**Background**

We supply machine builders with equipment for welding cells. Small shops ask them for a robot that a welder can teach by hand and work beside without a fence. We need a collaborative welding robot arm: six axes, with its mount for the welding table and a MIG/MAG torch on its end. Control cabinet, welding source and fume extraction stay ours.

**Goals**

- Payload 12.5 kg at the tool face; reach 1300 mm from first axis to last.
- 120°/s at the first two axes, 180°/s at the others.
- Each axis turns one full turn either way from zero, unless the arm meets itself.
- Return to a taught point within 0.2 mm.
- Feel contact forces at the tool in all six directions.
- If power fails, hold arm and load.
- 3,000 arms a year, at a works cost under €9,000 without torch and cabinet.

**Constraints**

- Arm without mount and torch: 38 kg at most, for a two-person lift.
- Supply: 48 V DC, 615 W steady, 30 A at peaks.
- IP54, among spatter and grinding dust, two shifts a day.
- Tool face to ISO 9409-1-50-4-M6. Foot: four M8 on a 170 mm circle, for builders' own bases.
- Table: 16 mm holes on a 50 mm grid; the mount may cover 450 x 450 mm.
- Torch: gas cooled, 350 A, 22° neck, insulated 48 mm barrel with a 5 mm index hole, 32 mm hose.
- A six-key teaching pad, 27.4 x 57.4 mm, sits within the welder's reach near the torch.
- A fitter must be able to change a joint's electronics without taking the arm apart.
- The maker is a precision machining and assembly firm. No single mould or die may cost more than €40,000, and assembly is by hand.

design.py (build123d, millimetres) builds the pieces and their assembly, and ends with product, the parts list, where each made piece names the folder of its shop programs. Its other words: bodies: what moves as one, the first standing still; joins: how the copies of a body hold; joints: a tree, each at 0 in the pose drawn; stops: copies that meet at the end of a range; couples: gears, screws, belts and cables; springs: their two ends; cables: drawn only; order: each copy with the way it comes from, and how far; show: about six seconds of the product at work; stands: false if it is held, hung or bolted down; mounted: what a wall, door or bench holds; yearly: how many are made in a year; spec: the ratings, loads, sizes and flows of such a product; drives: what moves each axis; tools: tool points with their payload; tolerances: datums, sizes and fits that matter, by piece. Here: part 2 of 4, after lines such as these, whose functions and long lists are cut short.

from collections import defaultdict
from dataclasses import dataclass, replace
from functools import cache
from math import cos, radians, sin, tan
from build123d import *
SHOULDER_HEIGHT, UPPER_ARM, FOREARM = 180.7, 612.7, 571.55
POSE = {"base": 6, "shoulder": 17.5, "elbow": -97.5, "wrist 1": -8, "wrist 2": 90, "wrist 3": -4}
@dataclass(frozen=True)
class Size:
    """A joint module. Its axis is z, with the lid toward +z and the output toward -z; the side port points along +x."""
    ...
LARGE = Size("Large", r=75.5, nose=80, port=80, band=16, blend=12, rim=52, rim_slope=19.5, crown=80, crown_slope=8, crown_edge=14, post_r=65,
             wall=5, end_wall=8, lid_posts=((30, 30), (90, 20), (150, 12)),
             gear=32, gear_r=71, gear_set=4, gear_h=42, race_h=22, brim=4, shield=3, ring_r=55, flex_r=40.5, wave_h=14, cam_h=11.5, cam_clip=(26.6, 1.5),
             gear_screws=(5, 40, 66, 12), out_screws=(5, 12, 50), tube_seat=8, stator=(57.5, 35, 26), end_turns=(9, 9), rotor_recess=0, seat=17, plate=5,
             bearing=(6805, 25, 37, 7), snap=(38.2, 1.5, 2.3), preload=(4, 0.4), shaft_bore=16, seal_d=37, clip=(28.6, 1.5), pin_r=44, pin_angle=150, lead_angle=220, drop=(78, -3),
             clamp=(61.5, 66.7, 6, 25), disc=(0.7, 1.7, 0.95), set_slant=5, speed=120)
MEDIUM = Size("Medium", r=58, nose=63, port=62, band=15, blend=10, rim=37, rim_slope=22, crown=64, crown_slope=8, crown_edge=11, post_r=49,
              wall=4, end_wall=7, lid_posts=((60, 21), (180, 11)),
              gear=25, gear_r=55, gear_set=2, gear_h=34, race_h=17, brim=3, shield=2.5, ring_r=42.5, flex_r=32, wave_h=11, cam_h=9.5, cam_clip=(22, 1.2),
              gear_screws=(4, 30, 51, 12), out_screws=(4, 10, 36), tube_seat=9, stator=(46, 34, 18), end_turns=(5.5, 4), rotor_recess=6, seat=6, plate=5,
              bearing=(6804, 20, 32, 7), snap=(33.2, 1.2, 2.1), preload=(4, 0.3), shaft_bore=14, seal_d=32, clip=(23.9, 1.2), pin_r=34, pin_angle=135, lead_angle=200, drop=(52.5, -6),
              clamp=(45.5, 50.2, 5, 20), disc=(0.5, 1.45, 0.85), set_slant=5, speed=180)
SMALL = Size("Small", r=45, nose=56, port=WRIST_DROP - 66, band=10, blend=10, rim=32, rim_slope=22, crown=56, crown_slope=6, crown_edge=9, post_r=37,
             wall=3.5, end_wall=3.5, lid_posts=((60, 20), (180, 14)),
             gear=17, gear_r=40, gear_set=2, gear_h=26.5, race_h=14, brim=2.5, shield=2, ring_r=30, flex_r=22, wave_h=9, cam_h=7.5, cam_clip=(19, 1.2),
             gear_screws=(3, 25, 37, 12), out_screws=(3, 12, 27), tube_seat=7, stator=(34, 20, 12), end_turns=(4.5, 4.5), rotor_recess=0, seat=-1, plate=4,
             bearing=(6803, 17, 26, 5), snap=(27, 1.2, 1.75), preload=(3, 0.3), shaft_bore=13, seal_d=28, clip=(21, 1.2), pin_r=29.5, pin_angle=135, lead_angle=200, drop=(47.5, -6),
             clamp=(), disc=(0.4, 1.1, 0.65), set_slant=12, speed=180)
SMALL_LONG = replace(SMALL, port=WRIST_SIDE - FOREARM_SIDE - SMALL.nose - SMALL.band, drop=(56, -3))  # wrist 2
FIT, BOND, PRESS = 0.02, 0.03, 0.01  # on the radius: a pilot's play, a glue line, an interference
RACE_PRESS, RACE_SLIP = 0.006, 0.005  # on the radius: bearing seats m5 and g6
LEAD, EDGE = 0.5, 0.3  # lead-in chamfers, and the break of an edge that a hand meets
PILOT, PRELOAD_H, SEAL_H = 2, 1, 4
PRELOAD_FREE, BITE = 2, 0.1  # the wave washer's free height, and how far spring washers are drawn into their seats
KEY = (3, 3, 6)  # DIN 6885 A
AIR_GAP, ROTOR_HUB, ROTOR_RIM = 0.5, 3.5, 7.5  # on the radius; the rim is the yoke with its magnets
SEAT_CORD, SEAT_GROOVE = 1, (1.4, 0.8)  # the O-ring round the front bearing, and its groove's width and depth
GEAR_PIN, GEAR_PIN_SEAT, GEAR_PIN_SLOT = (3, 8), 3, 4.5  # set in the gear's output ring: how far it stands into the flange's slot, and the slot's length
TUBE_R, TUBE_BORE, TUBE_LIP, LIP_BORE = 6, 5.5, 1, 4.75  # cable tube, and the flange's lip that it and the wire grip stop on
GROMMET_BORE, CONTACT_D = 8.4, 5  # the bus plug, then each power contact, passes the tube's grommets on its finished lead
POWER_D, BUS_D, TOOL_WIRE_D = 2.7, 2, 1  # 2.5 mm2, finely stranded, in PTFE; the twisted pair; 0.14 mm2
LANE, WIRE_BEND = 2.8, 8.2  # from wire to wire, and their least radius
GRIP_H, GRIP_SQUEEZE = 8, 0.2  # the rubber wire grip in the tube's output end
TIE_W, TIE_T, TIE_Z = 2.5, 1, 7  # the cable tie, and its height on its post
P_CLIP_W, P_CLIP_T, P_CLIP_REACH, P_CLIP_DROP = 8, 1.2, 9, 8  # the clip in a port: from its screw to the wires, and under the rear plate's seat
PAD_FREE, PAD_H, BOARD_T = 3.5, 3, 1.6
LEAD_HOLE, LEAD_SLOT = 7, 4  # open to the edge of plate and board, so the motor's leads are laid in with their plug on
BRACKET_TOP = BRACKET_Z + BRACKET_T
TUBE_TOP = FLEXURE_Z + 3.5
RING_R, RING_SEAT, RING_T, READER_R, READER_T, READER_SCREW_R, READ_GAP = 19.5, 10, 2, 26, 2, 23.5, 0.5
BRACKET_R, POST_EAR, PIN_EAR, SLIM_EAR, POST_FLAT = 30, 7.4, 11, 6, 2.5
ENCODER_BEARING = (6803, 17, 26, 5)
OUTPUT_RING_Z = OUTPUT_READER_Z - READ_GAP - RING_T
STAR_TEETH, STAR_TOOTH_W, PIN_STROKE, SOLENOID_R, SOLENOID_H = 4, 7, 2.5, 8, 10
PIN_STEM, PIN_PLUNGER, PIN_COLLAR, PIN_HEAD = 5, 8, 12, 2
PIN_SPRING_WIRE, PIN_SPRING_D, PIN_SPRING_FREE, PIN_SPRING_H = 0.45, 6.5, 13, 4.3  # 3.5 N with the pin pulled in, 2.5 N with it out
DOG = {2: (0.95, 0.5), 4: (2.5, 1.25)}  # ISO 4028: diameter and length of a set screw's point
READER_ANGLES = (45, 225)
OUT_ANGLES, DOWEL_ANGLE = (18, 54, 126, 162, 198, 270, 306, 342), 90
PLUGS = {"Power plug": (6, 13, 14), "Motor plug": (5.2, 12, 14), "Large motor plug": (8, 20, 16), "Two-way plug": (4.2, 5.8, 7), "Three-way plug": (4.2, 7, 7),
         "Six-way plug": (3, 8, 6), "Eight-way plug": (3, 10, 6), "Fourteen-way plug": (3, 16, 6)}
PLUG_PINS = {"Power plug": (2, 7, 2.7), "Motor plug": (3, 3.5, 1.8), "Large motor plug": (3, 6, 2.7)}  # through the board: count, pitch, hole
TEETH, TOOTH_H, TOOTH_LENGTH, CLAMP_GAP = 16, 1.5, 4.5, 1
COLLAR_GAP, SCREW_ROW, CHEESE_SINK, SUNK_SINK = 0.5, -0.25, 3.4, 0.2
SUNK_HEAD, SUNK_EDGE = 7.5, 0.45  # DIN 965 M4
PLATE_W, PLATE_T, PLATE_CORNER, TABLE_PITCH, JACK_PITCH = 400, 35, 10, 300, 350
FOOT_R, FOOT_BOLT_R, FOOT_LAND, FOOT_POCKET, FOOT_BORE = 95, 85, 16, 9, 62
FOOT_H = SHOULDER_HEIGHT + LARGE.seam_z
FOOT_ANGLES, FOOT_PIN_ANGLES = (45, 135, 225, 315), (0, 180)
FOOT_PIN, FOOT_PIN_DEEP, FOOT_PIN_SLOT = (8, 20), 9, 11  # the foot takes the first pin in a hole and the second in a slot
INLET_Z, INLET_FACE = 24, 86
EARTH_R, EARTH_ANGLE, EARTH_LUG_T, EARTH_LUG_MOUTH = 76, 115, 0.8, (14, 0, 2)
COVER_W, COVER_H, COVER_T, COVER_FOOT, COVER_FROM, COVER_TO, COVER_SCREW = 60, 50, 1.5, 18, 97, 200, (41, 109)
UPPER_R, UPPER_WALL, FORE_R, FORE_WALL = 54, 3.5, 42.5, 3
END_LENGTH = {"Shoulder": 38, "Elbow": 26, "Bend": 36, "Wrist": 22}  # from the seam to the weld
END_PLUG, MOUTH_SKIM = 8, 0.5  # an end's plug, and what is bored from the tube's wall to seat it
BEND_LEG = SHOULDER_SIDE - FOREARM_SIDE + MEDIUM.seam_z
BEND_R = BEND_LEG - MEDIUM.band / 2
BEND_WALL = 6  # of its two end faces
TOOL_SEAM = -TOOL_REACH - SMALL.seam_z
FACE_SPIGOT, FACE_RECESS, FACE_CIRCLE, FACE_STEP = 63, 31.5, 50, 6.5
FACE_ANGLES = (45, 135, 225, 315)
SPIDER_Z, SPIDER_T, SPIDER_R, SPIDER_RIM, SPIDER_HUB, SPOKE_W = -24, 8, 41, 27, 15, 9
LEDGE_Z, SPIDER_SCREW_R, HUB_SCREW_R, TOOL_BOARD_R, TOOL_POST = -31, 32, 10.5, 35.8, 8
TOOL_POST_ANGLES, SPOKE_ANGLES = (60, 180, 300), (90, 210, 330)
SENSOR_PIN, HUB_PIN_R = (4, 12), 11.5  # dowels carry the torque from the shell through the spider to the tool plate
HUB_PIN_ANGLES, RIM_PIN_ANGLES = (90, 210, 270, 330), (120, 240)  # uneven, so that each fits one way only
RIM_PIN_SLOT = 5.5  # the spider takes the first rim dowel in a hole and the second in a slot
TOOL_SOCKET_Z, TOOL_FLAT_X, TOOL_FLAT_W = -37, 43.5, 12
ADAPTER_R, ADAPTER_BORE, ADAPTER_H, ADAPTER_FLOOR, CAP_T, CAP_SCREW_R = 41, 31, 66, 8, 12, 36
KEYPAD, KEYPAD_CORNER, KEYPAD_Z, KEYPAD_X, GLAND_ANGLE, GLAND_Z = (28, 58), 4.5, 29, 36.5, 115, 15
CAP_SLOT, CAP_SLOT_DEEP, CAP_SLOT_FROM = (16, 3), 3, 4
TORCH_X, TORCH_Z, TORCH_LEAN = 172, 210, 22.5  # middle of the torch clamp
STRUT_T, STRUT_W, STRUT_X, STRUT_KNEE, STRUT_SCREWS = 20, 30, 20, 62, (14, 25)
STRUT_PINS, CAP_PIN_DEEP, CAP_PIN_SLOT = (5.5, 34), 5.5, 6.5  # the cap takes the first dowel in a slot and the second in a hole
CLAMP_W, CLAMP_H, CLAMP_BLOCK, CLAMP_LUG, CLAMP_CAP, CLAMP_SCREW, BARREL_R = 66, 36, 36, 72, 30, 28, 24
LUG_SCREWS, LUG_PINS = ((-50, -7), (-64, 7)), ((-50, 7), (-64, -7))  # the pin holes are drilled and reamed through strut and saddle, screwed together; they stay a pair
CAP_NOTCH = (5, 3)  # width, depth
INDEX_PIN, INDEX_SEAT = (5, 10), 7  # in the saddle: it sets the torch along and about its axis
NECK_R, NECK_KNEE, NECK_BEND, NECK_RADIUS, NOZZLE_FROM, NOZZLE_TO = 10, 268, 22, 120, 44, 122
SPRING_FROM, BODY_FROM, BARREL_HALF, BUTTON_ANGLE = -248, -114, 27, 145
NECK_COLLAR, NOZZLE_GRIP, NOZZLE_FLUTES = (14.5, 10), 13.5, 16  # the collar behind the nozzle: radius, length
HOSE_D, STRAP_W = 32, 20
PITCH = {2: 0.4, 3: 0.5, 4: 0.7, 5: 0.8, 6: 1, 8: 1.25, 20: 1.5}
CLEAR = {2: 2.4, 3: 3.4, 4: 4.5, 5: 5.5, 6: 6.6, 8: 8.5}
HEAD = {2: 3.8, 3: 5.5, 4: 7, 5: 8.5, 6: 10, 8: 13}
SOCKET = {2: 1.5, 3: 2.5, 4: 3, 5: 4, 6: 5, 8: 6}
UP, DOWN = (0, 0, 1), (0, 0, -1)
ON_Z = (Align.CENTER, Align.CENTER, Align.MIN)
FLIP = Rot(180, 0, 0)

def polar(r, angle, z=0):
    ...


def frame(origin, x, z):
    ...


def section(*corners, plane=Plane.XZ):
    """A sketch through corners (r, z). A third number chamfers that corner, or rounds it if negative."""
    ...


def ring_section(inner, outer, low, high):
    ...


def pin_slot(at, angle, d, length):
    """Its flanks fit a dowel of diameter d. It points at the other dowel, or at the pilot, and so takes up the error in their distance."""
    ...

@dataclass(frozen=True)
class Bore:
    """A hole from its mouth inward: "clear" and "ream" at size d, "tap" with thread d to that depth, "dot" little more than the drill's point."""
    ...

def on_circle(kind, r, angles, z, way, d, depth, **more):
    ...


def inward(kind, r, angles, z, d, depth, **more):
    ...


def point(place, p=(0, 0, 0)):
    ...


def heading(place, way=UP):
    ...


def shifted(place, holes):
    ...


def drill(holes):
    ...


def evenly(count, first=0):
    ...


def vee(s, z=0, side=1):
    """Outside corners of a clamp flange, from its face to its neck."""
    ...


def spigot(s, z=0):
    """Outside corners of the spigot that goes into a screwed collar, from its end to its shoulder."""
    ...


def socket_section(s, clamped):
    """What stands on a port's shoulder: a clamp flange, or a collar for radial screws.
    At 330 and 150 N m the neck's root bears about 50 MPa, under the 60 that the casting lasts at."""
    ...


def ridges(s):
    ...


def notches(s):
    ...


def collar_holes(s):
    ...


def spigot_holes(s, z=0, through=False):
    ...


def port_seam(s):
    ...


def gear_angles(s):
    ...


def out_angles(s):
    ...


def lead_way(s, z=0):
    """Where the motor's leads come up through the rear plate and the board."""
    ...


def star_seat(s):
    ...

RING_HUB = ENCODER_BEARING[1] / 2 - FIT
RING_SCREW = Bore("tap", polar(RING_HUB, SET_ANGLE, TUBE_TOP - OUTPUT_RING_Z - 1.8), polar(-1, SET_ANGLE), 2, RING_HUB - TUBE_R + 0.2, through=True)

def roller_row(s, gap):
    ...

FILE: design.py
def output_ring_holes(s):
    m, _, r = s.out_screws
    return on_circle("tap", r, out_angles(s), s.gear_z, UP, m, m + 3.5, through=True)


@cache
def make_gear_output_ring(s):
    """Inner race and rigid ring, 202 teeth."""
    with BuildPart() as ring:
        revolve(section((s.flex_r, s.gear_z, LEAD), (s.ring_r, s.gear_z), *roller_row(s, 0), (s.ring_r, s.brim_z - 0.5), (s.flex_r, s.brim_z - 0.5)), Axis.Z)
        drill(output_ring_holes(s) + on_circle("clear", s.out_screws[2], [DOWEL_ANGLE], s.gear_z, UP, GEAR_PIN[0] + FIT, GEAR_PIN[1] - GEAR_PIN_SEAT))
    return ring.part


@cache
def make_flexspline(s):
    """Hat shaped, 200 teeth."""
    outer, inner = s.flex_r - 0.1, s.flex_r - 1
    with BuildPart() as hat:
        revolve(section((inner, s.wave_z), (outer, s.wave_z), (outer, s.wave_z + s.wave_h), (inner + 0.5, s.wave_z + s.wave_h + 1), (inner + 0.5, s.shield_z - 1.2),
                        (s.ring_r + 0.5, s.shield_z - 1.2), (s.ring_r + 0.5, s.brim_z), (s.gear_r - FIT, s.brim_z), (s.gear_r - FIT, s.shield_z, LEAD),
                        (s.ring_r + 0.5, s.shield_z), (s.ring_r + 0.5, s.shield_z - 0.6), (inner, s.shield_z - 0.6)), Axis.Z)
        drill(on_circle("clear", s.gear_screws[2], gear_angles(s), s.brim_z, UP, CLEAR[s.gear_screws[0]], s.brim))
    return hat.part


@cache
def make_wave_generator(s):
    """Cam and thin ball bearing, drawn to the circle that they sweep."""
    bore, outer, low, high = s.bearing[1] / 2 + 1.5, s.flex_r - 1.1, s.wave_z, s.wave_z + s.wave_h
    with BuildPart() as cam:
        revolve(section((bore, s.cam_z), (outer - 6, s.cam_z), (outer - 6, low), (outer - 4, low), (outer - 4, low + 1),
                        (outer - 1.5, low + 1), (outer - 1.5, low), (outer, low), (outer, high), (bore, high, 0.3)), Axis.Z)
        with Locations((bore, 0, low)):
            Box(2.8, KEY[0], s.wave_h, align=ON_Z, mode=Mode.SUBTRACT)
    return cam.part


@cache
def make_stator(s):
    """Laminated stack with 18 coils."""
    (outer, bore, stack), (above, below) = s.stator, s.end_turns
    with BuildPart() as stator:
        revolve(ring_section(bore, outer - BOND, s.stack_top - stack, s.stack_top), Axis.Z)
        with Locations((0, 0, s.stack_top - stack - below)):
            with PolarLocations((outer + bore) / 2 - 1, 18):
                Box(outer - bore - 4, bore * 0.32, below + stack + above, align=ON_Z)
        with Locations((0, 0, s.stack_top - stack / 2)):
            with PolarLocations(bore, 18, 10):
                Box(1.6, 1.2, stack, mode=Mode.SUBTRACT)
    return stator.part


@cache
def make_rotor(s):
    """Steel yoke with 16 magnets."""
    (_, bore, stack), shaft = s.stator, s.bearing[1] / 2 + 3.5
    with BuildPart() as rotor:
        revolve(ring_section(shaft, bore - AIR_GAP, s.stack_top - stack, s.stack_top), Axis.Z)
        if s.rotor_recess:
            for z in (s.stack_top - stack, s.stack_top - s.rotor_recess):
                revolve(ring_section(shaft + ROTOR_HUB, bore - AIR_GAP - ROTOR_RIM, z, z + s.rotor_recess), Axis.Z, mode=Mode.SUBTRACT)
        with Locations((0, 0, s.stack_top - stack / 2)):
            with PolarLocations(bore, 16):
                Box(6, 1, stack, mode=Mode.SUBTRACT)
    return rotor.part


@cache
def make_ring(bore, outside, high):
    """Washers, spacers, tubes and encoder rings."""
    with BuildPart() as ring:
        with BuildSketch():
            Circle(outside / 2)
            Circle(bore / 2, mode=Mode.SUBTRACT)
        extrude(amount=high)
    return ring.part


@cache
def make_bearing_ring(bearing, inner):
    """The row of balls is drawn with the outer ring."""
    _, bore, outside, wide = bearing
    seat, race = (bore if inner else outside) / 2, bore / 2 + 0.16 * (outside - bore) + (0 if inner else 0.05)
    with BuildPart() as ring:
        revolve(section((seat, 0, 0.3), (race, 0), (race, 0.3 * wide), (race - 0.7, wide / 2), (race, 0.7 * wide), (race, wide), (seat, wide, 0.3)), Axis.Z)
    return ring.part


@cache
def make_snap_ring(s):
    groove, thick, wide = s.snap
    with BuildPart() as ring:
        revolve(ring_section(groove / 2 - wide, groove / 2, 0, thick), Axis.Z, 335)
    return ring.part


@cache
def make_preload_washer(s):
    """Its waves go a little into the face on either side. It presses with 76, 52 or 34 N, enough to slide the front bearing through its O-ring."""
    waves, thick = s.preload
    height = lambda angle: (PRELOAD_H + 2 * BITE - thick) * (1 + cos(radians(waves * angle))) / 2 - BITE
    with BuildPart() as washer:
        with BuildLine():
            rims = [Spline(*[polar(s.bearing[2] / 2 - inset, a, height(a)) for a in evenly(6 * waves)], periodic=True) for inset in (2.2, 0.2)]
        add(Solid.extrude(Face.make_surface_from_curves(*rims), (0, 0, thick)))
    return washer.part


@cache
def make_disc_spring(s):
    """Presses with 420, 205 or 80 N, on the flat of its curve, so the stack's sizes hardly count. Dry bronze on steel (friction 0.3) then slips at 4.6, 1.95 or 0.7 N m.
    At 0.2 it still holds 3.05, 1.3 or 0.46 N m, where the rated load drives back 2.34, 1.09 or 0.38 at most.
    At 0.4 the gear bears 775, 330 or 117 N m, against momentary limits of 841, 369 and 143. Each hub is run in, and must slip between these two on a torque gauge."""
    inner, outer, low, high = star_seat(s) + 0.1, star_seat(s) + 5.5, -BITE, s.disc[2] + BITE
    with BuildPart() as spring:
        revolve(section((inner, high - s.disc[0]), (outer, low), (outer, low + s.disc[0]), (inner, high)), Axis.Z)
    return spring.part


@cache
def make_shaft_seal(s):
    lip, outer = s.bearing[1] / 2 + 2.5, s.seal_d / 2
    with BuildPart() as seal:
        revolve(section((outer, 0), (outer, SEAL_H), (lip + 0.6, SEAL_H), (lip, 1.4), (lip, 0.8), (lip + 0.8, 0.8), (lip + 1.4, SEAL_H - 1), (outer - 1, SEAL_H - 1), (outer - 1, 0)), Axis.Z)
    return seal.part


@cache
def make_circlip(groove_d, thick):
    groove = groove_d / 2
    with BuildPart() as clip:
        with BuildSketch():
            Circle(groove + 3)
            with Locations((groove + 2.4, 2.6), (groove + 2.4, -2.6)):
                Circle(2)
                Circle(0.9, mode=Mode.SUBTRACT)
            Circle(groove, mode=Mode.SUBTRACT)
            with Locations((groove, 0)):
                Rectangle(12, 1.6, mode=Mode.SUBTRACT)
        extrude(amount=thick)
    return clip.part


@cache
def make_key():
    with BuildPart() as key:
        with BuildSketch():
            SlotOverall(KEY[2], KEY[0])
        extrude(amount=KEY[1])
    return key.part


@cache
def make_thermal_pad(s):
    """Under the bridge transistors, where the board squeezes it."""
    with BuildPart() as pad:
        revolve(Rot(0, 0, 215) * ring_section(s.bearing[2] / 2 + 1, s.post_r - 9, 0, PAD_FREE), Axis.Z, 80)
        with Locations(lead_way(s)):
            Cylinder(LEAD_HOLE + 0.5, PAD_FREE, align=ON_Z, mode=Mode.SUBTRACT)
    return pad.part


@cache
def make_solenoid():
    guide, bore = PIN_STEM / 2 + 0.05, PIN_PLUNGER / 2 + 0.05
    with BuildPart() as case:
        revolve(section((0, -4), (2, -4, 0.4), (2, 0), (SOLENOID_R, 0), (SOLENOID_R, SOLENOID_H, LEAD),
                        (guide, SOLENOID_H), (guide, 5 + PIN_STROKE), (bore, 5 + PIN_STROKE), (bore, 1), (0, 1)), Axis.Z)
    return case.part


@cache
def make_brake_pin():
    """The solenoid's plunger, pulled in. When it is let go, its square-edged collar rises between the star's teeth."""
    stem, plunger, head = PIN_STEM / 2, PIN_PLUNGER / 2, PIN_COLLAR / 2
    collar, top = SOLENOID_H + PIN_SPRING_H, PAD_H + BOARD_T + BRACKET_TOP
    with BuildPart() as pin:
        revolve(section((0, 1), (plunger, 1), (plunger, 5), (stem, 5), (stem, collar), (head, collar), (head, collar + PIN_HEAD), (stem, collar + PIN_HEAD), (stem, top, LEAD), (0, top)), Axis.Z)
    return pin.part


@cache
def make_reader():
    """The motor's is centred by its rim in the bracket, the output's by its bore on the bearing."""
    with BuildPart() as reader:
        revolve(ring_section(ENCODER_BEARING[2] / 2 + RACE_SLIP, READER_R, 0, READER_T), Axis.Z)
        drill(on_circle("clear", READER_SCREW_R, READER_ANGLES, 0, UP, CLEAR[2], READER_T))
    return reader.part


@cache
def make_output_encoder_ring():
    """The bearing is bonded onto its hub, against a shoulder that sets the gap to the reader."""
    shoulder, top = RING_T + READ_GAP, TUBE_TOP - OUTPUT_RING_Z
    with BuildPart() as ring:
        revolve(section((TUBE_R, 0, 0.3), (RING_R, 0), (RING_R, RING_T), (RING_HUB + 1.2, RING_T), (RING_HUB + 1.2, shoulder), (RING_HUB, shoulder), (RING_HUB, top, 0.3), (TUBE_R, top)), Axis.Z)
        drill([RING_SCREW])
    return ring.part


@cache
def make_bearing_o_ring(s):
    with BuildPart() as ring:
        Torus(s.bearing[2] / 2 + SEAT_GROOVE[1] / 2, SEAT_CORD / 2)
    return ring.part


def wire_row(power_d):
    """Plus, minus and the bus, side by side along y."""
    with BuildSketch() as row:
        for lane, d in ((-1, power_d), (0, power_d), (1, BUS_D)):
            with Locations((0, lane * LANE)):
                Circle(d / 2)
        Rectangle(0.3, 2 * LANE)
    return row.sketch


@cache
def make_wire_grip(power_d):
    """Slit, laid round the wires and pushed in behind the flange's lip, which its nose lines. The tube squeezes it onto them, so they turn with the output from here on."""
    r, nose = TUBE_BORE + GRIP_SQUEEZE, -TUBE_LIP - LEAD
    with BuildPart() as grip:
        revolve(section((0, nose), (LIP_BORE, nose), (LIP_BORE, 0), (r, 0, 0.3), (r, GRIP_H, 1), (0, GRIP_H)), Axis.Z)
        with BuildSketch():
            add(wire_row(power_d))
            Rectangle(0.3, r + 1, align=(Align.CENTER, Align.MIN))
        extrude(amount=GRIP_H, both=True, mode=Mode.SUBTRACT)
    return grip.part


def tied_wire(lane, power_d):
    """Where a wire lies on the tie's post: plus and minus on the outer flat, the bus on the next."""
    return polar(POST_FLAT + BUS_D / 2, 60) if lane == 1 else (POST_FLAT + power_d / 2, (lane + 0.5) * power_d, 0)


@cache
def make_cable_tie(power_d):
    """Drawn tight round its post and the three wires."""
    with BuildSketch() as bundle:
        RegularPolygon(POST_FLAT, 6, major_radius=False, rotation=30)
        for lane, d in ((-1, power_d), (0, power_d), (1, BUS_D)):
            with Locations(tied_wire(lane, power_d)):
                RegularPolygon(d / 2, 12, major_radius=False, rotation=15)
        make_hull()
    with BuildPart() as tie:
        with BuildSketch():
            offset(bundle.sketch, TIE_T, kind=Kind.INTERSECTION)
            with Locations((1, -POST_FLAT - 2)):
                Rectangle(4, 3)
            add(bundle.sketch, mode=Mode.SUBTRACT)
        extrude(amount=TIE_W)
    return tie.part


P_CLIP_RISE = P_CLIP_T + POWER_D / 2


@cache
def make_p_clip():
    """As its screw has drawn it shut: x is the screw's axis, and the wires run along z."""
    with BuildPart() as clip:
        with BuildSketch():
            with Locations((P_CLIP_T, 4 - (P_CLIP_REACH + 4) / 2)):
                Rectangle(2 * P_CLIP_T, P_CLIP_REACH + 4)
            with Locations((P_CLIP_RISE, -P_CLIP_REACH)):
                SlotCenterToCenter(2 * LANE, 2 * P_CLIP_RISE, rotation=90)
                add(wire_row(POWER_D), rotation=180, mode=Mode.SUBTRACT)
        extrude(amount=P_CLIP_W / 2, both=True)
        drill([Bore("clear", (0, 0, 0), (1, 0, 0), CLEAR[3], 2 * P_CLIP_T)])
    return clip.part


@cache
def make_tube_grommet():
    """Keeps the wires off the cable tube's mouth under the lid."""
    r, bore = TUBE_BORE - BOND, GROMMET_BORE / 2
    with BuildPart() as bush:
        revolve(section((bore, -4), (r, -4, 0.3), (r, 0), (TUBE_R - 0.05, 0), (TUBE_R - 0.05, 1), (bore, 1, -0.8)), Axis.Z)
    return bush.part


@cache
def make_lead_grommet():
    """Slit, to go round the motor's leads; it keeps them off the rear plate's edge."""
    r = LEAD_HOLE / 2
    with BuildPart() as bush:
        revolve(section((r - 0.7, -4), (r, -4, 0.3), (r, 0), (r + 1, 0), (r + 1, PAD_H), (r - 0.7, PAD_H)), Axis.Z, 350)
    return bush.part


@cache
def make_plug(name):
    """A board socket with its keyed plug in it."""
    deep, wide, high = PLUGS[name]
    with BuildPart() as plug:
        Box(deep, wide, high * 0.6, align=ON_Z)
        Box(deep - 0.8, wide - 0.8, high, align=ON_Z)
        chamfer(plug.edges().filter_by(Axis.Z).group_by(Axis.Z)[-1].group_by(Axis.Y)[0], 0.6)
    return plug.part


@cache
def make_power_plug():
    """A header with a pin for minus and a socket for plus. Each wire ends in a sleeved contact of its own, and a latch hooks over the sleeve's shoulder."""
    (deep, wide, high), (count, pitch, _) = PLUGS["Power plug"], PLUG_PINS["Power plug"]
    r, shoulder = CONTACT_D / 2, 9
    with BuildPart() as plug:
        Box(deep, wide, 3, align=ON_Z)
        for spot in GridLocations(0, pitch, 1, count):
            revolve(spot * section((0, 3), (r, 3), (r, shoulder), (r - 0.6, shoulder), (r - 0.6, high, 0.3), (0, high)), Axis(spot.position, UP))
            latch = section((r, 3), (r, 2), (r + 0.9, 2), (r + 0.9, shoulder + 2.5), (r + 0.3, shoulder + 2.5), (r - 0.5, shoulder + 0.1), (r + 0.1, shoulder + 0.1), (r + 0.1, 3))
            extrude(spot * latch, amount=1.2, both=True)
    return plug.part


# ================================================================ fasteners
@cache
def make_cap_screw(m, length):
    with BuildPart() as screw:
        revolve(section((0, -length), (m / 2, -length, 0.12 * m), (m / 2, 0), (HEAD[m] / 2, 0), (HEAD[m] / 2, m, 0.1 * m), (0, m)), Axis.Z)
        with BuildSketch(Plane.XY.offset(m)):
            RegularPolygon(SOCKET[m] / 2, 6, major_radius=False)
        extrude(amount=-0.55 * m, mode=Mode.SUBTRACT)
    return screw.part


@cache
def make_button_screw(m, length):
    with BuildPart() as screw:
        revolve(section((0, -length), (m / 2, -length, 0.12 * m), (m / 2, 0), (0.95 * m, 0), (0.95 * m, 0.1 * m), (0.7 * m, 0.4 * m), (0.42 * m, 0.55 * m), (0, 0.55 * m)), Axis.Z)
        with BuildSketch(Plane.XY.offset(0.55 * m)):
            RegularPolygon(0.32 * m, 6, major_radius=False)
        extrude(amount=-0.35 * m, mode=Mode.SUBTRACT)
    return screw.part


@cache
def make_set_screw(m, length):
    dog, root = DOG[m][0] / 2, DOG[m][1] - length
    with BuildPart() as screw:
        revolve(section((0, -length), (dog, -length), (dog, root), (m / 2, root + m / 2 - dog), (m / 2, 0), (0, 0)), Axis.Z)
        with BuildSketch():
            RegularPolygon(m / 4, 6, major_radius=False)
        extrude(amount=-m / 2, mode=Mode.SUBTRACT)
    return screw.part


@cache
def make_seam_screw(sunk):
    """M4 x 10 with a T20 recess: cheese head or countersunk."""
    head, top = ([(2, 2 - SUNK_HEAD / 2 - SUNK_EDGE), (SUNK_HEAD / 2, -SUNK_EDGE), (SUNK_HEAD / 2, 0)], 0) if sunk else ([(2, 0), (3.5, 0), (3.5, 3.1, LEAD)], 3.1)
    with BuildPart() as screw:
        revolve(section((0, -10), (2, -10, LEAD), *head, (0, top)), Axis.Z)
        with BuildSketch(Plane.XY.offset(top)):
            Polygon(*[polar(1.4 if k % 2 else 1.95, 30 * k)[:2] for k in range(12)], align=None)
        extrude(amount=-1.6, mode=Mode.SUBTRACT)
    return screw.part


@cache
def make_dowel(d, length):
    with BuildPart() as pin:
        Cylinder(d / 2, length, align=ON_Z)
        chamfer(pin.edges().filter_by(GeomType.CIRCLE), d / 10)
    return pin.part


@cache
def make_post(length, stud):
    """Hexagon spacer M3, male and female."""
    with BuildPart() as post:
        with BuildSketch():
            RegularPolygon(POST_FLAT, 6, major_radius=False, rotation=30)
        extrude(amount=length)
        revolve(section((0, -stud), (1.5, -stud, 0.3), (1.5, 0), (0, 0)), Axis.Z)
        drill([Bore("clear", (0, 0, length), DOWN, 3, 6)])
    return post.part


# ================================================================ plate and foot
def adapter_plate_holes():
    corners = [(x, y) for x in (-0.5, 0.5) for y in (-0.5, 0.5)]
    return ([Bore("clear", (x * TABLE_PITCH, y * TABLE_PITCH, PLATE_T), DOWN, 17, PLATE_T, sink=20) for x, y in corners]  # table with 16 mm holes on a 50 mm grid
            + [Bore("tap", (x * JACK_PITCH, y * JACK_PITCH, PLATE_T), DOWN, 8, 16, sink=8 + 2 * EDGE) for x, y in corners]
            + [Bore("tap", (-PLATE_W / 2, y * TABLE_PITCH, PLATE_T / 2), (1, 0, 0), 8, 16, sink=8 + 2 * EDGE) for y in (-0.5, 0.5)]
            + on_circle("tap", FOOT_BOLT_R, FOOT_ANGLES, PLATE_T, DOWN, 8, 20) + on_circle("ream", FOOT_BOLT_R, FOOT_PIN_ANGLES, PLATE_T, DOWN, FOOT_PIN[0], 12)
            + [Bore("tap", (side * COVER_SCREW[0], COVER_SCREW[1], PLATE_T), DOWN, 5, 11) for side in (-1, 1)])


def adapter_plate_outline():
    with BuildSketch() as outline:
        RectangleRounded(PLATE_W, PLATE_W, PLATE_CORNER)
    return outline.sketch


@cache
def make_adapter_plate():
    with BuildPart() as plate:
        extrude(adapter_plate_outline(), amount=PLATE_T)
        chamfer(plate.edges().group_by(Axis.Z)[-1], 1)
        chamfer(plate.edges().group_by(Axis.Z)[0], LEAD)
        drill(adapter_plate_holes())
    return plate.part


def foot_section():
    s, top = LARGE, FOOT_H - LARGE.band / 2
    return section((FOOT_BORE + 8, 0, 1), (FOOT_R, 0, LEAD), (FOOT_R, 8), (s.r, top - 4), (s.r, top, EDGE), (s.neck_r, top), *vee(s, FOOT_H, -1)[::-1],
                   (s.throat_r, FOOT_H, LEAD), (s.throat_r, top - 10), (FOOT_BORE, top - 20))


def foot_holes():
    return (on_circle("clear", FOOT_BOLT_R, FOOT_ANGLES, FOOT_LAND, DOWN, CLEAR[8], FOOT_LAND, head=(13.5, 4))
            + on_circle("ream", FOOT_BOLT_R, FOOT_PIN_ANGLES[:1], 0, UP, FOOT_PIN[0], FOOT_PIN_DEEP)
            + inward("tap", FOOT_R, [90], INLET_Z, 20, FOOT_R - FOOT_BORE, through=True, head=(28, FOOT_R - INLET_FACE)))


EARTH_HOLE = Bore("tap", polar(EARTH_R, EARTH_ANGLE), UP, 4, 16, head=(16, 7))  # its floor is left bare of anodising


def foot_pin_slot():
    return pin_slot(polar(FOOT_BOLT_R, FOOT_PIN_ANGLES[1]), FOOT_PIN_ANGLES[1], FOOT_PIN[0], FOOT_PIN_SLOT)


def bolt_pocket():
    """A right-angled vee, rounded about the bolt."""
    apex = FOOT_BOLT_R - FOOT_POCKET / sin(radians(45))
    return section((apex, 0, -FOOT_POCKET), (apex + 45, -45), (apex + 45, 45), plane=Plane.XY.offset(FOOT_LAND))


@cache
def make_foot():
    with BuildPart() as foot:
        revolve(foot_section(), Axis.Z)
        for angle in FOOT_ANGLES:
            extrude(Rot(0, 0, angle) * bolt_pocket(), amount=FOOT_H, dir=UP, mode=Mode.SUBTRACT)
        add(Pos(0, 0, FOOT_H) * notches(LARGE), mode=Mode.SUBTRACT)
        extrude(foot_pin_slot(), amount=FOOT_PIN_DEEP, mode=Mode.SUBTRACT)
        drill(foot_holes() + [EARTH_HOLE])
    return foot.part


@cache
def make_earth_lug():
    with BuildPart() as lug:
        with BuildSketch():
            Circle(4)
            Rectangle(9, 3, align=(Align.MIN, Align.CENTER))
            Circle(2.15, mode=Mode.SUBTRACT)
        extrude(amount=EARTH_LUG_T)
        with BuildSketch(Plane(EARTH_LUG_MOUTH, z_dir=(-1, 0, 0))):
            Circle(1.9)
        extrude(amount=7)
    return lug.part


@cache
def make_base_connector():
    with BuildPart() as socket:
        revolve(section((6, -10), (10, -10, 1), (10, 0), (13, 0), (13, 5), (11.5, 5), (11.5, 26, 1), (9.5, 26), (9.5, 12), (0, 12), (0, 0), (6, 0)), Axis.Z)
        with Locations((0, 0, 12)):
            with PolarLocations(5, 6):
                Cylinder(1, 9, align=ON_Z)
    return socket.part


@cache
def make_cable_cover():
    half, t = COVER_W / 2, COVER_T
    right = [(half + COVER_FOOT, 0), (half + COVER_FOOT, t), (half, t, -t), (half, COVER_H, -2 * t)]
    inside = [(half - t, COVER_H - t, -t), (half - t, 0, -2 * t)]
    left = lambda corners: [(-c[0], *c[1:]) for c in corners[::-1]]
    with BuildPart() as cover:
        extrude(section(*right, *left(right), *left(inside), *inside, plane=Plane.XZ.offset(-COVER_FROM)), amount=COVER_TO - COVER_FROM, dir=(0, 1, 0))
        drill([Bore("clear", (side * COVER_SCREW[0], COVER_SCREW[1], t), DOWN, CLEAR[5], t) for side in (-1, 1)])
    return cover.part

# ================================================================ tubes and bend
TUBE_ENDS = {"Shoulder": (LARGE, UPPER_R, UPPER_WALL, True), "Elbow": (MEDIUM, UPPER_R, UPPER_WALL, True),
             "Bend": (MEDIUM, FORE_R, FORE_WALL, False), "Wrist": (SMALL, FORE_R, FORE_WALL, False)}


def tube_end_section(end):
    s, r, wall, clamped = TUBE_ENDS[end]
    low, weld, plug = s.band / 2 - COLLAR_GAP, END_LENGTH[end], r - wall + MOUTH_SKIM - FIT
    seam = [*vee(s), (s.neck_r, low)] if clamped else spigot(s)
    flare = [(s.r, low, 0.3), (s.r, low + 3.5, -2), (r, weld - 8, -8), (r, weld), (plug, weld), (plug, weld + END_PLUG, LEAD)]
    mouth, far = s.throat_r if clamped else s.spigot_r - 8, r - wall - 3
    step = abs(far - mouth)
    return section((mouth, seam[0][1], LEAD), *seam, *flare, (far, weld + END_PLUG), (far, low + 4.5 + step), (mouth, low + 4.5))


def tube_end_holes(end):
    s, _, _, clamped = TUBE_ENDS[end]
    return [] if clamped else spigot_holes(s, through=True)


@cache
def make_tube_end(end):
    s, _, _, clamped = TUBE_ENDS[end]
    with BuildPart() as flare:
        revolve(Rot(0, 0, 9) * tube_end_section(end), Axis.Z)
        add(ridges(s)) if clamped else drill(tube_end_holes(end))
    return flare.part


UPPER_SPAN = UPPER_ARM - LARGE.seam_x - MEDIUM.seam_x
FORE_SPAN = FOREARM - BEND_LEG - SMALL.seam_x
UPPER_TUBE = UPPER_SPAN - END_LENGTH["Shoulder"] - END_LENGTH["Elbow"]
FORE_TUBE = FORE_SPAN - END_LENGTH["Bend"] - END_LENGTH["Wrist"]


def arm_tube_section(r, wall, length):
    """Both mouths are faced and bored. The ends get their teeth or threads after welding, in one fixture, so the link's two axes come out parallel."""
    bore, seat, deep = r - wall, r - wall + MOUTH_SKIM, END_PLUG + 1
    return section((seat, 0, 0.3), (r, 0), (r, length), (seat, length, 0.3), (seat, length - deep), (bore, length - deep), (bore, deep), (seat, deep))


def make_upper_tube():
    with BuildPart() as tube:
        revolve(arm_tube_section(UPPER_R, UPPER_WALL, UPPER_TUBE), Axis.Z)
    return tube.part


def make_forearm_tube():
    with BuildPart() as tube:
        revolve(arm_tube_section(FORE_R, FORE_WALL, FORE_TUBE), Axis.Z)
    return tube.part


# The bend's origin is where the elbow's axis (z) meets the forearm's (x).
BEND_CLAMP, BEND_COLLAR = Pos(0, 0, BEND_LEG), frame((BEND_LEG, 0, 0), UP, (1, 0, 0))
BEND_AXIS = Axis((BEND_R, 0, BEND_R), (0, -1, 0))


def elbow_bend_holes():
    return shifted(BEND_COLLAR, collar_holes(MEDIUM))


@cache
def bend_room(stock=0):
    s, inner = MEDIUM, MEDIUM.r - MEDIUM.wall
    with BuildPart() as room:
        with BuildSketch(Plane.XY.offset(BEND_R)):
            Circle(inner)
        revolve(axis=BEND_AXIS, revolution_arc=90)
        for plane in (Plane.XY, Plane.YZ):
            split(bisect_by=plane.offset(BEND_R - BEND_WALL), keep=Keep.BOTTOM)
        for plane, r in ((Plane.XY, s.throat_r), (Plane.YZ, s.spigot_r)):
            with BuildSketch(plane.offset(BEND_R - 16)):
                Circle(r - stock)
            extrude(amount=70)
    return room.part


@cache
def make_elbow_bend():
    with BuildPart() as bend:
        with BuildSketch(Plane.XY.offset(BEND_R)):
            Circle(MEDIUM.r)
        revolve(axis=BEND_AXIS, revolution_arc=90)
        add(bend_room(), mode=Mode.SUBTRACT)
        revolve(BEND_CLAMP * socket_section(MEDIUM, True), Axis.Z)
        revolve(BEND_COLLAR * socket_section(MEDIUM, False), Axis.X)
        add(BEND_CLAMP * notches(MEDIUM), mode=Mode.SUBTRACT)
        drill(elbow_bend_holes())
    return bend.part


# ================================================================ tool flange with its force sensor
SPIDER_TOP = SPIDER_Z + SPIDER_T
SEAL_Z = -10.5


def sensor_shell_section():
    s, shoulder = SMALL, TOOL_SEAM + SMALL.band / 2
    end = TOOL_SEAM - s.band / 2 + COLLAR_GAP
    return section((s.spigot_r, end, LEAD), (s.seat_r, end), (s.seat_r, shoulder), (s.r, shoulder), (s.r, -FACE_STEP - 0.5, 1.5), (SPIDER_R, -FACE_STEP - 0.5, LEAD),
                   (SPIDER_R, SPIDER_Z), (SPIDER_RIM, SPIDER_Z), (SPIDER_RIM, LEDGE_Z), (s.spigot_r, LEDGE_Z))


def sensor_shell_holes():
    return (shifted(Pos(0, 0, TOOL_SEAM) * FLIP, collar_holes(SMALL)) + on_circle("clear", SPIDER_SCREW_R, evenly(6, 30), LEDGE_Z, UP, CLEAR[4], SPIDER_Z - LEDGE_Z)
            + on_circle("tap", SPIDER_SCREW_R, TOOL_POST_ANGLES, LEDGE_Z, UP, 3, SPIDER_Z - LEDGE_Z, through=True)
            + on_circle("ream", SPIDER_SCREW_R, RIM_PIN_ANGLES, SPIDER_Z, DOWN, SENSOR_PIN[0], SPIDER_Z - LEDGE_Z, through=True)
            + inward("tap", TOOL_FLAT_X, [0], TOOL_SOCKET_Z, 8, 7.5, through=True, pitch=1))


@cache
def make_sensor_shell():
    with BuildPart() as shell:
        revolve(Rot(0, 0, 162) * sensor_shell_section(), Axis.Z)
        with BuildSketch(Plane.YZ.offset(TOOL_FLAT_X)):
            with Locations((0, TOOL_SOCKET_Z)):
                Rectangle(SMALL.r, TOOL_FLAT_W)
        extrude(amount=3, mode=Mode.SUBTRACT)
        drill(sensor_shell_holes())
    return shell.part


def sensor_spider_section():
    """The dowels locate it, so its rim has play in the shell."""
    return section((4, SPIDER_Z), (SPIDER_R - 0.1, SPIDER_Z, LEAD), (SPIDER_R - 0.1, SPIDER_TOP, LEAD), (4, SPIDER_TOP, LEAD))


def spider_windows():
    with BuildSketch(Plane.XY.offset(SPIDER_Z)) as windows:
        Circle(SPIDER_RIM)
        Circle(SPIDER_HUB, mode=Mode.SUBTRACT)
        with PolarLocations(SPIDER_RIM, 3, SPOKE_ANGLES[0]):
            Rectangle(2 * SPIDER_RIM, SPOKE_W, mode=Mode.SUBTRACT)
        fillet([v for v in windows.vertices() if abs(v.Y) > 0.01], 3.5)
    return windows.sketch


def sensor_spider_holes():
    return (on_circle("tap", SPIDER_SCREW_R, evenly(6, 30), SPIDER_TOP, DOWN, 4, SPIDER_T, through=True)
            + on_circle("clear", HUB_SCREW_R, evenly(6), SPIDER_TOP, DOWN, CLEAR[4], SPIDER_T)
            + on_circle("ream", SPIDER_SCREW_R, RIM_PIN_ANGLES[:1], SPIDER_TOP, DOWN, SENSOR_PIN[0], SPIDER_T, through=True))


def spider_pin_slot():
    return pin_slot(polar(SPIDER_SCREW_R, RIM_PIN_ANGLES[1], SPIDER_Z), sum(RIM_PIN_ANGLES) / 2 + 90, SENSOR_PIN[0], RIM_PIN_SLOT)


# The hub's dowels may have no play. Spider and tool plate are screwed together on their pilot, drilled and reamed through both, and stay a numbered pair.
SPIDER_PIN_HOLES = on_circle("ream", HUB_PIN_R, HUB_PIN_ANGLES, SPIDER_Z, UP, SENSOR_PIN[0], SPIDER_T, through=True)
TOOL_PLATE_PIN_HOLES = on_circle("ream", HUB_PIN_R, HUB_PIN_ANGLES, SPIDER_TOP, UP, SENSOR_PIN[0], SENSOR_PIN[1] / 2)


@cache
def make_sensor_spider():
    with BuildPart() as spider:
        revolve(sensor_spider_section(), Axis.Z)
        extrude(spider_windows(), amount=SPIDER_T, mode=Mode.SUBTRACT)
        extrude(spider_pin_slot(), amount=SPIDER_T, mode=Mode.SUBTRACT)
        drill(sensor_spider_holes() + SPIDER_PIN_HOLES)
    return spider.part


def tool_plate_section():
    rim, back = SPIDER_R - 0.3, SPIDER_TOP + 1
    return section((0, SPIDER_TOP - 3), (4 - FIT, SPIDER_TOP - 3, LEAD), (4 - FIT, SPIDER_TOP), (SPIDER_HUB, SPIDER_TOP), (SPIDER_HUB, back), (rim, back, LEAD),
                   (rim, SEAL_Z - 1.4), (SPIDER_R - 1.6, SEAL_Z - 1.4), (SPIDER_R - 1.6, SEAL_Z + 1.4), (rim, SEAL_Z + 1.4), (rim, -FACE_STEP, LEAD),
                   (FACE_SPIGOT / 2 - FIT, -FACE_STEP), (FACE_SPIGOT / 2 - FIT, 0, LEAD), (FACE_RECESS / 2, 0, LEAD), (FACE_RECESS / 2, -6), (0, -6))


def tool_plate_holes():
    return (on_circle("tap", FACE_CIRCLE / 2, FACE_ANGLES, 0, DOWN, 6, 10, sink=7.5) + on_circle("ream", FACE_CIRCLE / 2, [0], 0, DOWN, 6, 6, sink=7)
            + on_circle("tap", HUB_SCREW_R, evenly(6), SPIDER_TOP, UP, 4, 7.1))


@cache
def make_tool_plate():
    with BuildPart() as plate:
        revolve(tool_plate_section(), Axis.Z)
        drill(tool_plate_holes() + TOOL_PLATE_PIN_HOLES)
    return plate.part


@cache
def make_tool_o_ring():
    with BuildPart() as ring:
        Torus(SPIDER_R - 0.8, 1)
    return ring.part


@cache
def make_strain_gauge():
    with BuildPart() as gauge:
        Box(4, 4, 0.3, align=ON_Z)
    return gauge.part


def tool_board_cutouts():
    return [((0, 0, 0), 10), *[(polar(SPIDER_SCREW_R, a), 3.2) for a in TOOL_POST_ANGLES]]


@cache
def make_tool_board():
    with BuildPart() as board:
        with BuildSketch():
            Circle(TOOL_BOARD_R)
            for centre, d in tool_board_cutouts():
                with Locations(centre):
                    Circle(d / 2, mode=Mode.SUBTRACT)
        extrude(amount=BOARD_T)
    return board.part


@cache
def make_tool_socket():
    with BuildPart() as socket:
        revolve(section((0, -7), (4, -7, LEAD), (4, 0), (5.5, 0), (5.5, 2.5, LEAD), (4, 2.5), (4, 7, LEAD), (0, 7)), Axis.Z)
    return socket.part


@cache
def make_keypad_plug():
    """Angled M8 plug; its lead leaves along +y."""
    with BuildPart() as plug:
        revolve(section((4, 3), (5, 3), (5, 10), (4.5, 10), (4.5, 22, -3), (0, 22), (0, 7), (4, 7)), Axis.Z)
        with Locations((0, 0, 16)):
            Cone(3.8, 3, 16, rotation=(-90, 0, 0), align=ON_Z)
    return plug.part


@cache
def make_keypad_gland():
    with BuildPart() as gland:
        revolve(section((2.3, -6), (4, -6, LEAD), (4, 0), (5.5, 0), (5.5, 9, -2), (2.3, 9)), Axis.Z)
    return gland.part


# ================================================================ button adapter and torch bracket
def button_adapter_section():
    return section((10, 0), (FACE_SPIGOT / 2 + 0.05, 0), (FACE_SPIGOT / 2 + 0.05, -6, LEAD), (ADAPTER_R, -6, LEAD), (ADAPTER_R, ADAPTER_H, LEAD),
                   (ADAPTER_BORE, ADAPTER_H, LEAD), (ADAPTER_BORE, ADAPTER_FLOOR), (10, ADAPTER_FLOOR))


def button_adapter_holes():
    return (on_circle("clear", FACE_CIRCLE / 2, FACE_ANGLES, 0, UP, CLEAR[6], ADAPTER_FLOOR) + on_circle("ream", FACE_CIRCLE / 2, [0], 0, UP, 6, ADAPTER_FLOOR, through=True)
            + on_circle("tap", CAP_SCREW_R, FACE_ANGLES, ADAPTER_H, DOWN, 5, 12) + inward("tap", ADAPTER_R, [GLAND_ANGLE], GLAND_Z, 8, 11, through=True, head=(12, 1)))


KEYPAD_PLANE = Plane((KEYPAD_X, 0, KEYPAD_Z), x_dir=(0, 1, 0), z_dir=(1, 0, 0))
KEYPAD_WAY = Bore("clear", (KEYPAD_X, 0, KEYPAD_Z), (-1, 0, 0), 8, 7)


@cache
def make_button_adapter():
    with BuildPart() as adapter:
        revolve(Rot(0, 0, 180) * button_adapter_section(), Axis.Z)
        with BuildSketch(KEYPAD_PLANE):
            RectangleRounded(*KEYPAD, KEYPAD_CORNER)
        extrude(amount=6, mode=Mode.SUBTRACT)
        drill(button_adapter_holes() + [KEYPAD_WAY])
    return adapter.part


@cache
def make_keypad():
    with BuildPart() as keypad:
        with BuildSketch():
            RectangleRounded(KEYPAD[0] - 0.6, KEYPAD[1] - 0.6, KEYPAD_CORNER - 0.3)
        extrude(amount=2.5)
        with Locations([(6, y, 2.5) for y in (-20, -7, 7, 20)] + [(-6, y, 2.5) for y in (7, 20)]):
            Cone(4.5, 3.8, 1.2, align=ON_Z)
    return keypad.part


CAP_FACE = ADAPTER_H + CAP_T


def adapter_cap_section():
    return section((0, ADAPTER_H - 2), (ADAPTER_BORE - 2 * FIT, ADAPTER_H - 2, LEAD), (ADAPTER_BORE - 2 * FIT, ADAPTER_H), (ADAPTER_R, ADAPTER_H, LEAD), (ADAPTER_R, CAP_FACE, 1), (0, CAP_FACE))


def adapter_cap_holes():
    return (on_circle("clear", CAP_SCREW_R, FACE_ANGLES, CAP_FACE, DOWN, CLEAR[5], CAP_T, head=(12, 5.5))
            + [Bore("clear", (x, 0, CAP_FACE), DOWN, CLEAR[6], CAP_T + 2) for x in STRUT_SCREWS] + [Bore("ream", (STRUT_PINS[1], 0, CAP_FACE), DOWN, 5, CAP_PIN_DEEP)])


def cap_pin_slot():
    return pin_slot((STRUT_PINS[0], 0, CAP_FACE), 0, 5, CAP_PIN_SLOT)


CAP_SLOT_PLANE = Plane((ADAPTER_R - CAP_SLOT_DEEP, 0, CAP_FACE - CAP_SLOT_FROM), x_dir=(0, 1, 0), z_dir=(1, 0, 0))


@cache
def make_adapter_cap():
    with BuildPart() as cap:
        revolve(Rot(0, 0, 180) * adapter_cap_section(), Axis.Z)
        with BuildSketch(CAP_SLOT_PLANE):
            SlotOverall(*CAP_SLOT)
        extrude(amount=CAP_SLOT_DEEP + 1, mode=Mode.SUBTRACT)
        extrude(cap_pin_slot(), amount=-CAP_PIN_DEEP, mode=Mode.SUBTRACT)
        drill(adapter_cap_holes())
    return cap.part


TORCH = Pos(TORCH_X, 0, TORCH_Z) * Rot(0, -TORCH_LEAN, 0)  # z along the torch toward the nozzle


def torch_strut_outline():
    low, high = (point(TORCH, (-CLAMP_BLOCK - 6, 0, z))[::2] for z in (STRUT_W / 2, -STRUT_W / 2))
    outer, inner = point(TORCH, (-STRUT_KNEE - 8, 0, STRUT_W / 2))[::2], point(TORCH, (-STRUT_KNEE, 0, -STRUT_W / 2))[::2]
    return section((STRUT_X - 19, CAP_FACE), (STRUT_X + 19, CAP_FACE), (STRUT_X + 19, CAP_FACE + 4, -8), (*inner, -12), high, low, (*outer, -12), (STRUT_X - 19, CAP_FACE + 8, -8))


def torch_strut_holes():
    side = [Bore("clear", (x, -STRUT_T / 2, z), (0, 1, 0), CLEAR[6], STRUT_T, head=(10.5, 8)) for x, z in LUG_SCREWS]
    side += [Bore("ream", (x, -STRUT_T / 2, z), (0, 1, 0), 5, STRUT_T, through=True) for x, z in LUG_PINS]
    return shifted(TORCH, side) + [Bore("tap", (x, 0, CAP_FACE), UP, 6, 12.5) for x in STRUT_SCREWS] + [Bore("ream", (x, 0, CAP_FACE), UP, 5, 5) for x in STRUT_PINS]


@cache
def make_torch_strut():
    with BuildPart() as strut:
        extrude(torch_strut_outline(), amount=STRUT_T / 2, both=True)
        drill(torch_strut_holes())
    return strut.part


def torch_clamp_outline(cap):
    """The saddle with its lug for the strut, or the cap that two pairs of screws draw onto it."""
    wide, side, lug, gap = CLAMP_W / 2, 20, STRUT_T / 2, CLAMP_GAP
    saddle = [(-gap, -wide), (-gap, wide), (-16, wide), (-30, side, -7), (-CLAMP_LUG, side, 1), (-CLAMP_LUG, lug), (-CLAMP_BLOCK, lug, -6),
              (-CLAMP_BLOCK, -side, 1), (-30, -side, -7), (-16, -wide)]
    with BuildSketch() as outline:
        add(section(*([(gap, wide), (gap, -wide), (15, -wide, -6), (CLAMP_CAP, -18, -16), (CLAMP_CAP, 18, -16), (15, wide, -6)] if cap else saddle), plane=Plane.XY))
        Circle(BARREL_R, mode=Mode.SUBTRACT)
    return outline.sketch


def torch_clamp_holes(cap):
    spots = [(y, z) for y in (-CLAMP_SCREW, CLAMP_SCREW) for z in (-11, 11)]
    if cap:
        return [Bore("clear", (CLAMP_CAP, y, z), (-1, 0, 0), CLEAR[4], CLAMP_CAP, head=(7.5, CLAMP_CAP - 12)) for y, z in spots]
    return ([Bore("tap", (x, 20, z), (0, -1, 0), 6, 10, through=True) for x, z in LUG_SCREWS] + [Bore("ream", (x, STRUT_T / 2, z), (0, 1, 0), 5, 10, through=True) for x, z in LUG_PINS]
            + [Bore("tap", (-CLAMP_GAP, y, z), (-1, 0, 0), 4, 9) for y, z in spots] + [Bore("ream", (1 - BARREL_R, 0, 0), (-1, 0, 0), INDEX_PIN[0], INDEX_SEAT + 1)])


@cache
def make_torch_clamp(cap):
    with BuildPart() as clamp:
        extrude(torch_clamp_outline(cap), amount=CLAMP_H / 2, both=True)
        if cap:
            with Locations((BARREL_R, 0, -CLAMP_H / 2)):
                Box(BARREL_R, *CAP_NOTCH, align=ON_Z, mode=Mode.SUBTRACT)
        drill(torch_clamp_holes(cap))
    return clamp.part


# ================================================================ torch (bought)
NOZZLE = Pos(0, 0, NECK_KNEE) * Rot(0, -NECK_BEND, 0)


@cache
def make_torch_body():
    with BuildPart() as body:
        revolve(Rot(0, 0, 225) * section((HOSE_D / 2 + 0.5, BODY_FROM - 36), (23, BODY_FROM - 36, 1), (23, BODY_FROM), (27.5, BODY_FROM, 1), (27.5, BODY_FROM + 12),
                                         (26.5, BODY_FROM + 13), (26.5, BODY_FROM + 34), (25.5, BODY_FROM + 36), (25.5, -BARREL_HALF, 1.5), (8, -BARREL_HALF),
                                         (8, BODY_FROM), (HOSE_D / 2 + 0.5, BODY_FROM)), Axis.Z)
        with BuildSketch(Plane(polar(20, BUTTON_ANGLE, -60), x_dir=polar(1, BUTTON_ANGLE - 90), z_dir=polar(1, BUTTON_ANGLE))):  # wire-feed button
            RectangleRounded(26, 39, 3)
        extrude(amount=21)
        recesses = inward("clear", 26, evenly(4), -BARREL_HALF - 8, 8, 4)
        drill(recesses)
        add([seated(Pos(), recess, recess.depth) * make_button_screw(3, 6) for recess in recesses])
    return body.part


@cache
def make_torch_barrel():
    with BuildPart() as barrel:
        revolve(section((8, -BARREL_HALF), (BARREL_R, -BARREL_HALF), (BARREL_R, CLAMP_H / 2 + 2), (20, CLAMP_H / 2 + 2), (20, 50, 1), (8, 50)), Axis.Z)
        drill(inward("clear", BARREL_R, [180], 0, INDEX_PIN[0] + 2 * FIT, INDEX_PIN[1] - INDEX_SEAT + 1))
    return barrel.part


@cache
def make_torch_nut():
    with BuildPart() as nut:
        revolve(section((20, CLAMP_H / 2 + 2), (27.5, CLAMP_H / 2 + 2, 1), (27.5, 62, 3), (16.1, 62), (16.1, 56), (20, 56)), Axis.Z)
        with Locations((0, 0, 30)):
            with PolarLocations(29, 18, 10):
                Cylinder(2.2, 34, align=ON_Z, mode=Mode.SUBTRACT)
    return nut.part


@cache
def make_torch_neck():
    with BuildPart() as neck:
        with BuildLine():
            FilletPolyline((0, 0, 135), (0, 0, NECK_KNEE), point(NOZZLE, (0, 0, NOZZLE_FROM + 20)), radius=NECK_RADIUS)
        with BuildSketch(Plane.XY.offset(135)):
            Circle(NECK_R)
            Circle(4, mode=Mode.SUBTRACT)
        sweep()
        revolve(section((4, 50), (19.5, 50), (19.5, 56), (16, 56), (16, 90, 2), (12.5, 90), (12.5, 130), (NECK_R, 135), (4, 135)), Axis.Z)
        r, back = NECK_COLLAR[0], NOZZLE_FROM - NECK_COLLAR[1]
        revolve(NOZZLE * section((NECK_R - 1, back), (r, back, 2.5), (r, NOZZLE_FROM, 1), (NECK_R - 1, NOZZLE_FROM)), Axis(point(NOZZLE), heading(NOZZLE)))
    return neck.part


@cache
def make_gas_nozzle():
    a, b = NOZZLE_FROM, NOZZLE_TO
    with BuildPart() as nozzle:
        revolve(section((NECK_R, a), (12, a, 1), (12, a + 8), (NOZZLE_GRIP, a + 10), (NOZZLE_GRIP, a + 28), (12.5, a + 30), (12.5, b - 28), (9.5, b), (8, b), (11, b - 28), (11, a + 20), (NECK_R, a + 20)), Axis.Z)
        with Locations((0, 0, a + 8)):
            with PolarLocations(NOZZLE_GRIP + 0.5, NOZZLE_FLUTES, 180 / NOZZLE_FLUTES):
                Cylinder(1.2, 22, align=ON_Z, mode=Mode.SUBTRACT)
    return nozzle.part


@cache
def make_gas_diffuser():
    a = NOZZLE_FROM + 20
    with BuildPart() as diffuser:
        revolve(section((2.5, a - 8), (4, a - 8), (4, a), (7, a), (7, a + 28, 2), (3, a + 28), (3, a + 18), (2.5, a + 18)), Axis.Z)
        drill(inward("clear", 7, evenly(6, 30), a + 10, 2, 5))
    return diffuser.part


@cache
def make_contact_tip():
    a = NOZZLE_FROM + 48
    with BuildPart() as tip:
        revolve(section((0.7, a - 8), (3, a - 8), (3, a), (4, a), (4, a + 20), (2.5, a + 28), (0.7, a + 28)), Axis.Z)
    return tip.part


@cache
def make_torch_spring():
    """Strain relief: close coils on the hose and on the body, open ones between."""
    wire, small, large = 1.5, HOSE_D / 2 + 2, 24.5
    stages = ((5, 3.6, small, small), (8, 10.3, small, large), (9, 3.5, large, large))  # turns, pitch, radius from and to
    z, path = SPRING_FROM, []
    for turns, pitch, start, end in stages:
        path += [polar(start + (end - start) * k / (12 * turns), 30 * k, z + pitch * k / 12) for k in range(12 * turns)]
        z += turns * pitch
    with BuildPart() as spring:
        with BuildLine():
            coil = Spline(*path)
        with BuildSketch(Plane(coil @ 0, z_dir=coil % 0)):
            Circle(wire)
        sweep(is_frenet=True)
    return spring.part


HOSE_SIDE = FORE_R + HOSE_D / 2 + 2


@cache
def make_hose_strap():
    """A loop round the forearm, and a second one round the hose."""
    with BuildPart() as strap:
        with BuildSketch():
            Circle(FORE_R + 1.5)
            with Locations((HOSE_SIDE + 4, 0)):
                Circle(HOSE_D / 2 + 6.5)
                Circle(HOSE_D / 2 + 5, mode=Mode.SUBTRACT)
            Circle(FORE_R, mode=Mode.SUBTRACT)
        extrude(amount=STRAP_W / 2, both=True)
    return strap.part


# ================================================================ frames: each housing, and the seam at each output
def beyond(seam, s):
    """A module's frame, from the seam at its output."""
    return seam * Pos(0, 0, -s.seam_z)


def output_seam(housing, s, angle):
    return housing * Rot(0, 0, angle) * Pos(0, 0, s.seam_z)


FOOT = Pos(0, 0, PLATE_T)
FOOT_SEAM = FOOT * Pos(0, 0, FOOT_H)
J1 = beyond(FOOT_SEAM, LARGE) * Rot(0, 0, 90 + POSE["base"])
J2 = beyond(J1 * port_seam(LARGE), LARGE) * Rot(0, 0, POSE["shoulder"])
J3 = J2 * Pos(UPPER_ARM, 0, 0) * Rot(0, 0, 180)
BEND = output_seam(J3, MEDIUM, 180 + POSE["elbow"]) * BEND_CLAMP.inverse()
J4 = BEND * Pos(FOREARM, 0, 0) * Rot(0, 180, 0)
J5 = output_seam(J4, SMALL, -POSE["wrist 1"]) * port_seam(SMALL_LONG).inverse()
J6 = output_seam(J5, SMALL, -POSE["wrist 2"]) * port_seam(SMALL).inverse()
FLANGE_SEAM = output_seam(J6, SMALL, 180 - POSE["wrist 3"])
TOOL = FLANGE_SEAM * FLIP * Pos(0, 0, -TOOL_SEAM)


@dataclass
class Module:
    joint: str
    size: Size
    place: Location
    seam: Location  # at its output
    link: str  # the body that carries the housing
    output: str  # the body that carries the output flange
    sense: int  # of the joint's axis along the module's z


MODULES = [Module("base", LARGE, J1, FOOT_SEAM, "shoulder link", "foot", 1),
           Module("shoulder", LARGE, J2, J1 * port_seam(LARGE), "upper arm", "shoulder link", 1),
           Module("elbow", MEDIUM, J3, BEND * BEND_CLAMP, "upper arm", "forearm", 1),
           Module("wrist 1", SMALL, J4, J5 * port_seam(SMALL_LONG), "forearm", "wrist 1 link", -1),
           Module("wrist 2", SMALL_LONG, J5, J6 * port_seam(SMALL), "wrist 1 link", "wrist 2 link", -1),
           Module("wrist 3", SMALL, J6, FLANGE_SEAM, "wrist 2 link", "tool", -1)]
TUBE_PORTS = ("shoulder", "elbow", "wrist 1")
RATIO, EFFICIENCY = 101, 0.8

# ================================================================ list of pieces
ALU, CAST_ALU = "aluminium 6061-T6", "aluminium A356"
GREY, BLUE = "#7d7f80 paint", "#8fbfe8 plastic"
pieces = {}


def made(name, material, finish, **more):
    pieces[name] = {"folder": name.lower().replace(" ", "_"), "material": material, "finish": finish, **more}


def bought(name, what, finish=None, material=None, grams=None, **more):
    given = {"finish": finish, "material": material, "grams": grams}
    pieces[name] = {"bought": what, **{key: value for key, value in given.items() if value}, **more}


def thread(male, d, start, end, pitch=None, place=Pos()):
    return {"male": male, "d": d, "pitch": pitch or PITCH[d], "from": point(place, (0, 0, start)), "to": point(place, (0, 0, end))}


# motor: N m/A, rated N m, peak A, grams of stator and rotor. At full speed the windings give 40, 40 and 37 V between two leads.
# The elbow's air gap, 67 across and 18 long, bears 14 kPa at the rated torque and 16 with the payload held far out.
MOTORS = {"Large": (0.165, 3.5, 25, 1350, 480), "Medium": (0.11, 1.75, 18, 480, 300), "Small": (0.1, 0.6, 7, 250, 60)}
# gear: grams of outer ring, output ring, flexspline, wave generator; and its limits in N m: average, repeated peak, momentary
GEARS = {"Large": (1080, 1200, 250, 410), "Medium": (480, 530, 115, 185), "Small": (230, 215, 60, 65)}
# A size 20 gear is as wide as the wrist's barrel, so the wrists have the high-torque 17
GEAR_LIMITS = {"Large": (281, 433, 841), "Medium": (140, 204, 369), "Small": (51, 70, 143)}
BEARING_GRAMS = {"Large": (7, 15), "Medium": (6, 12), "Small": (3, 5)}  # inner ring; outer ring with balls and seals
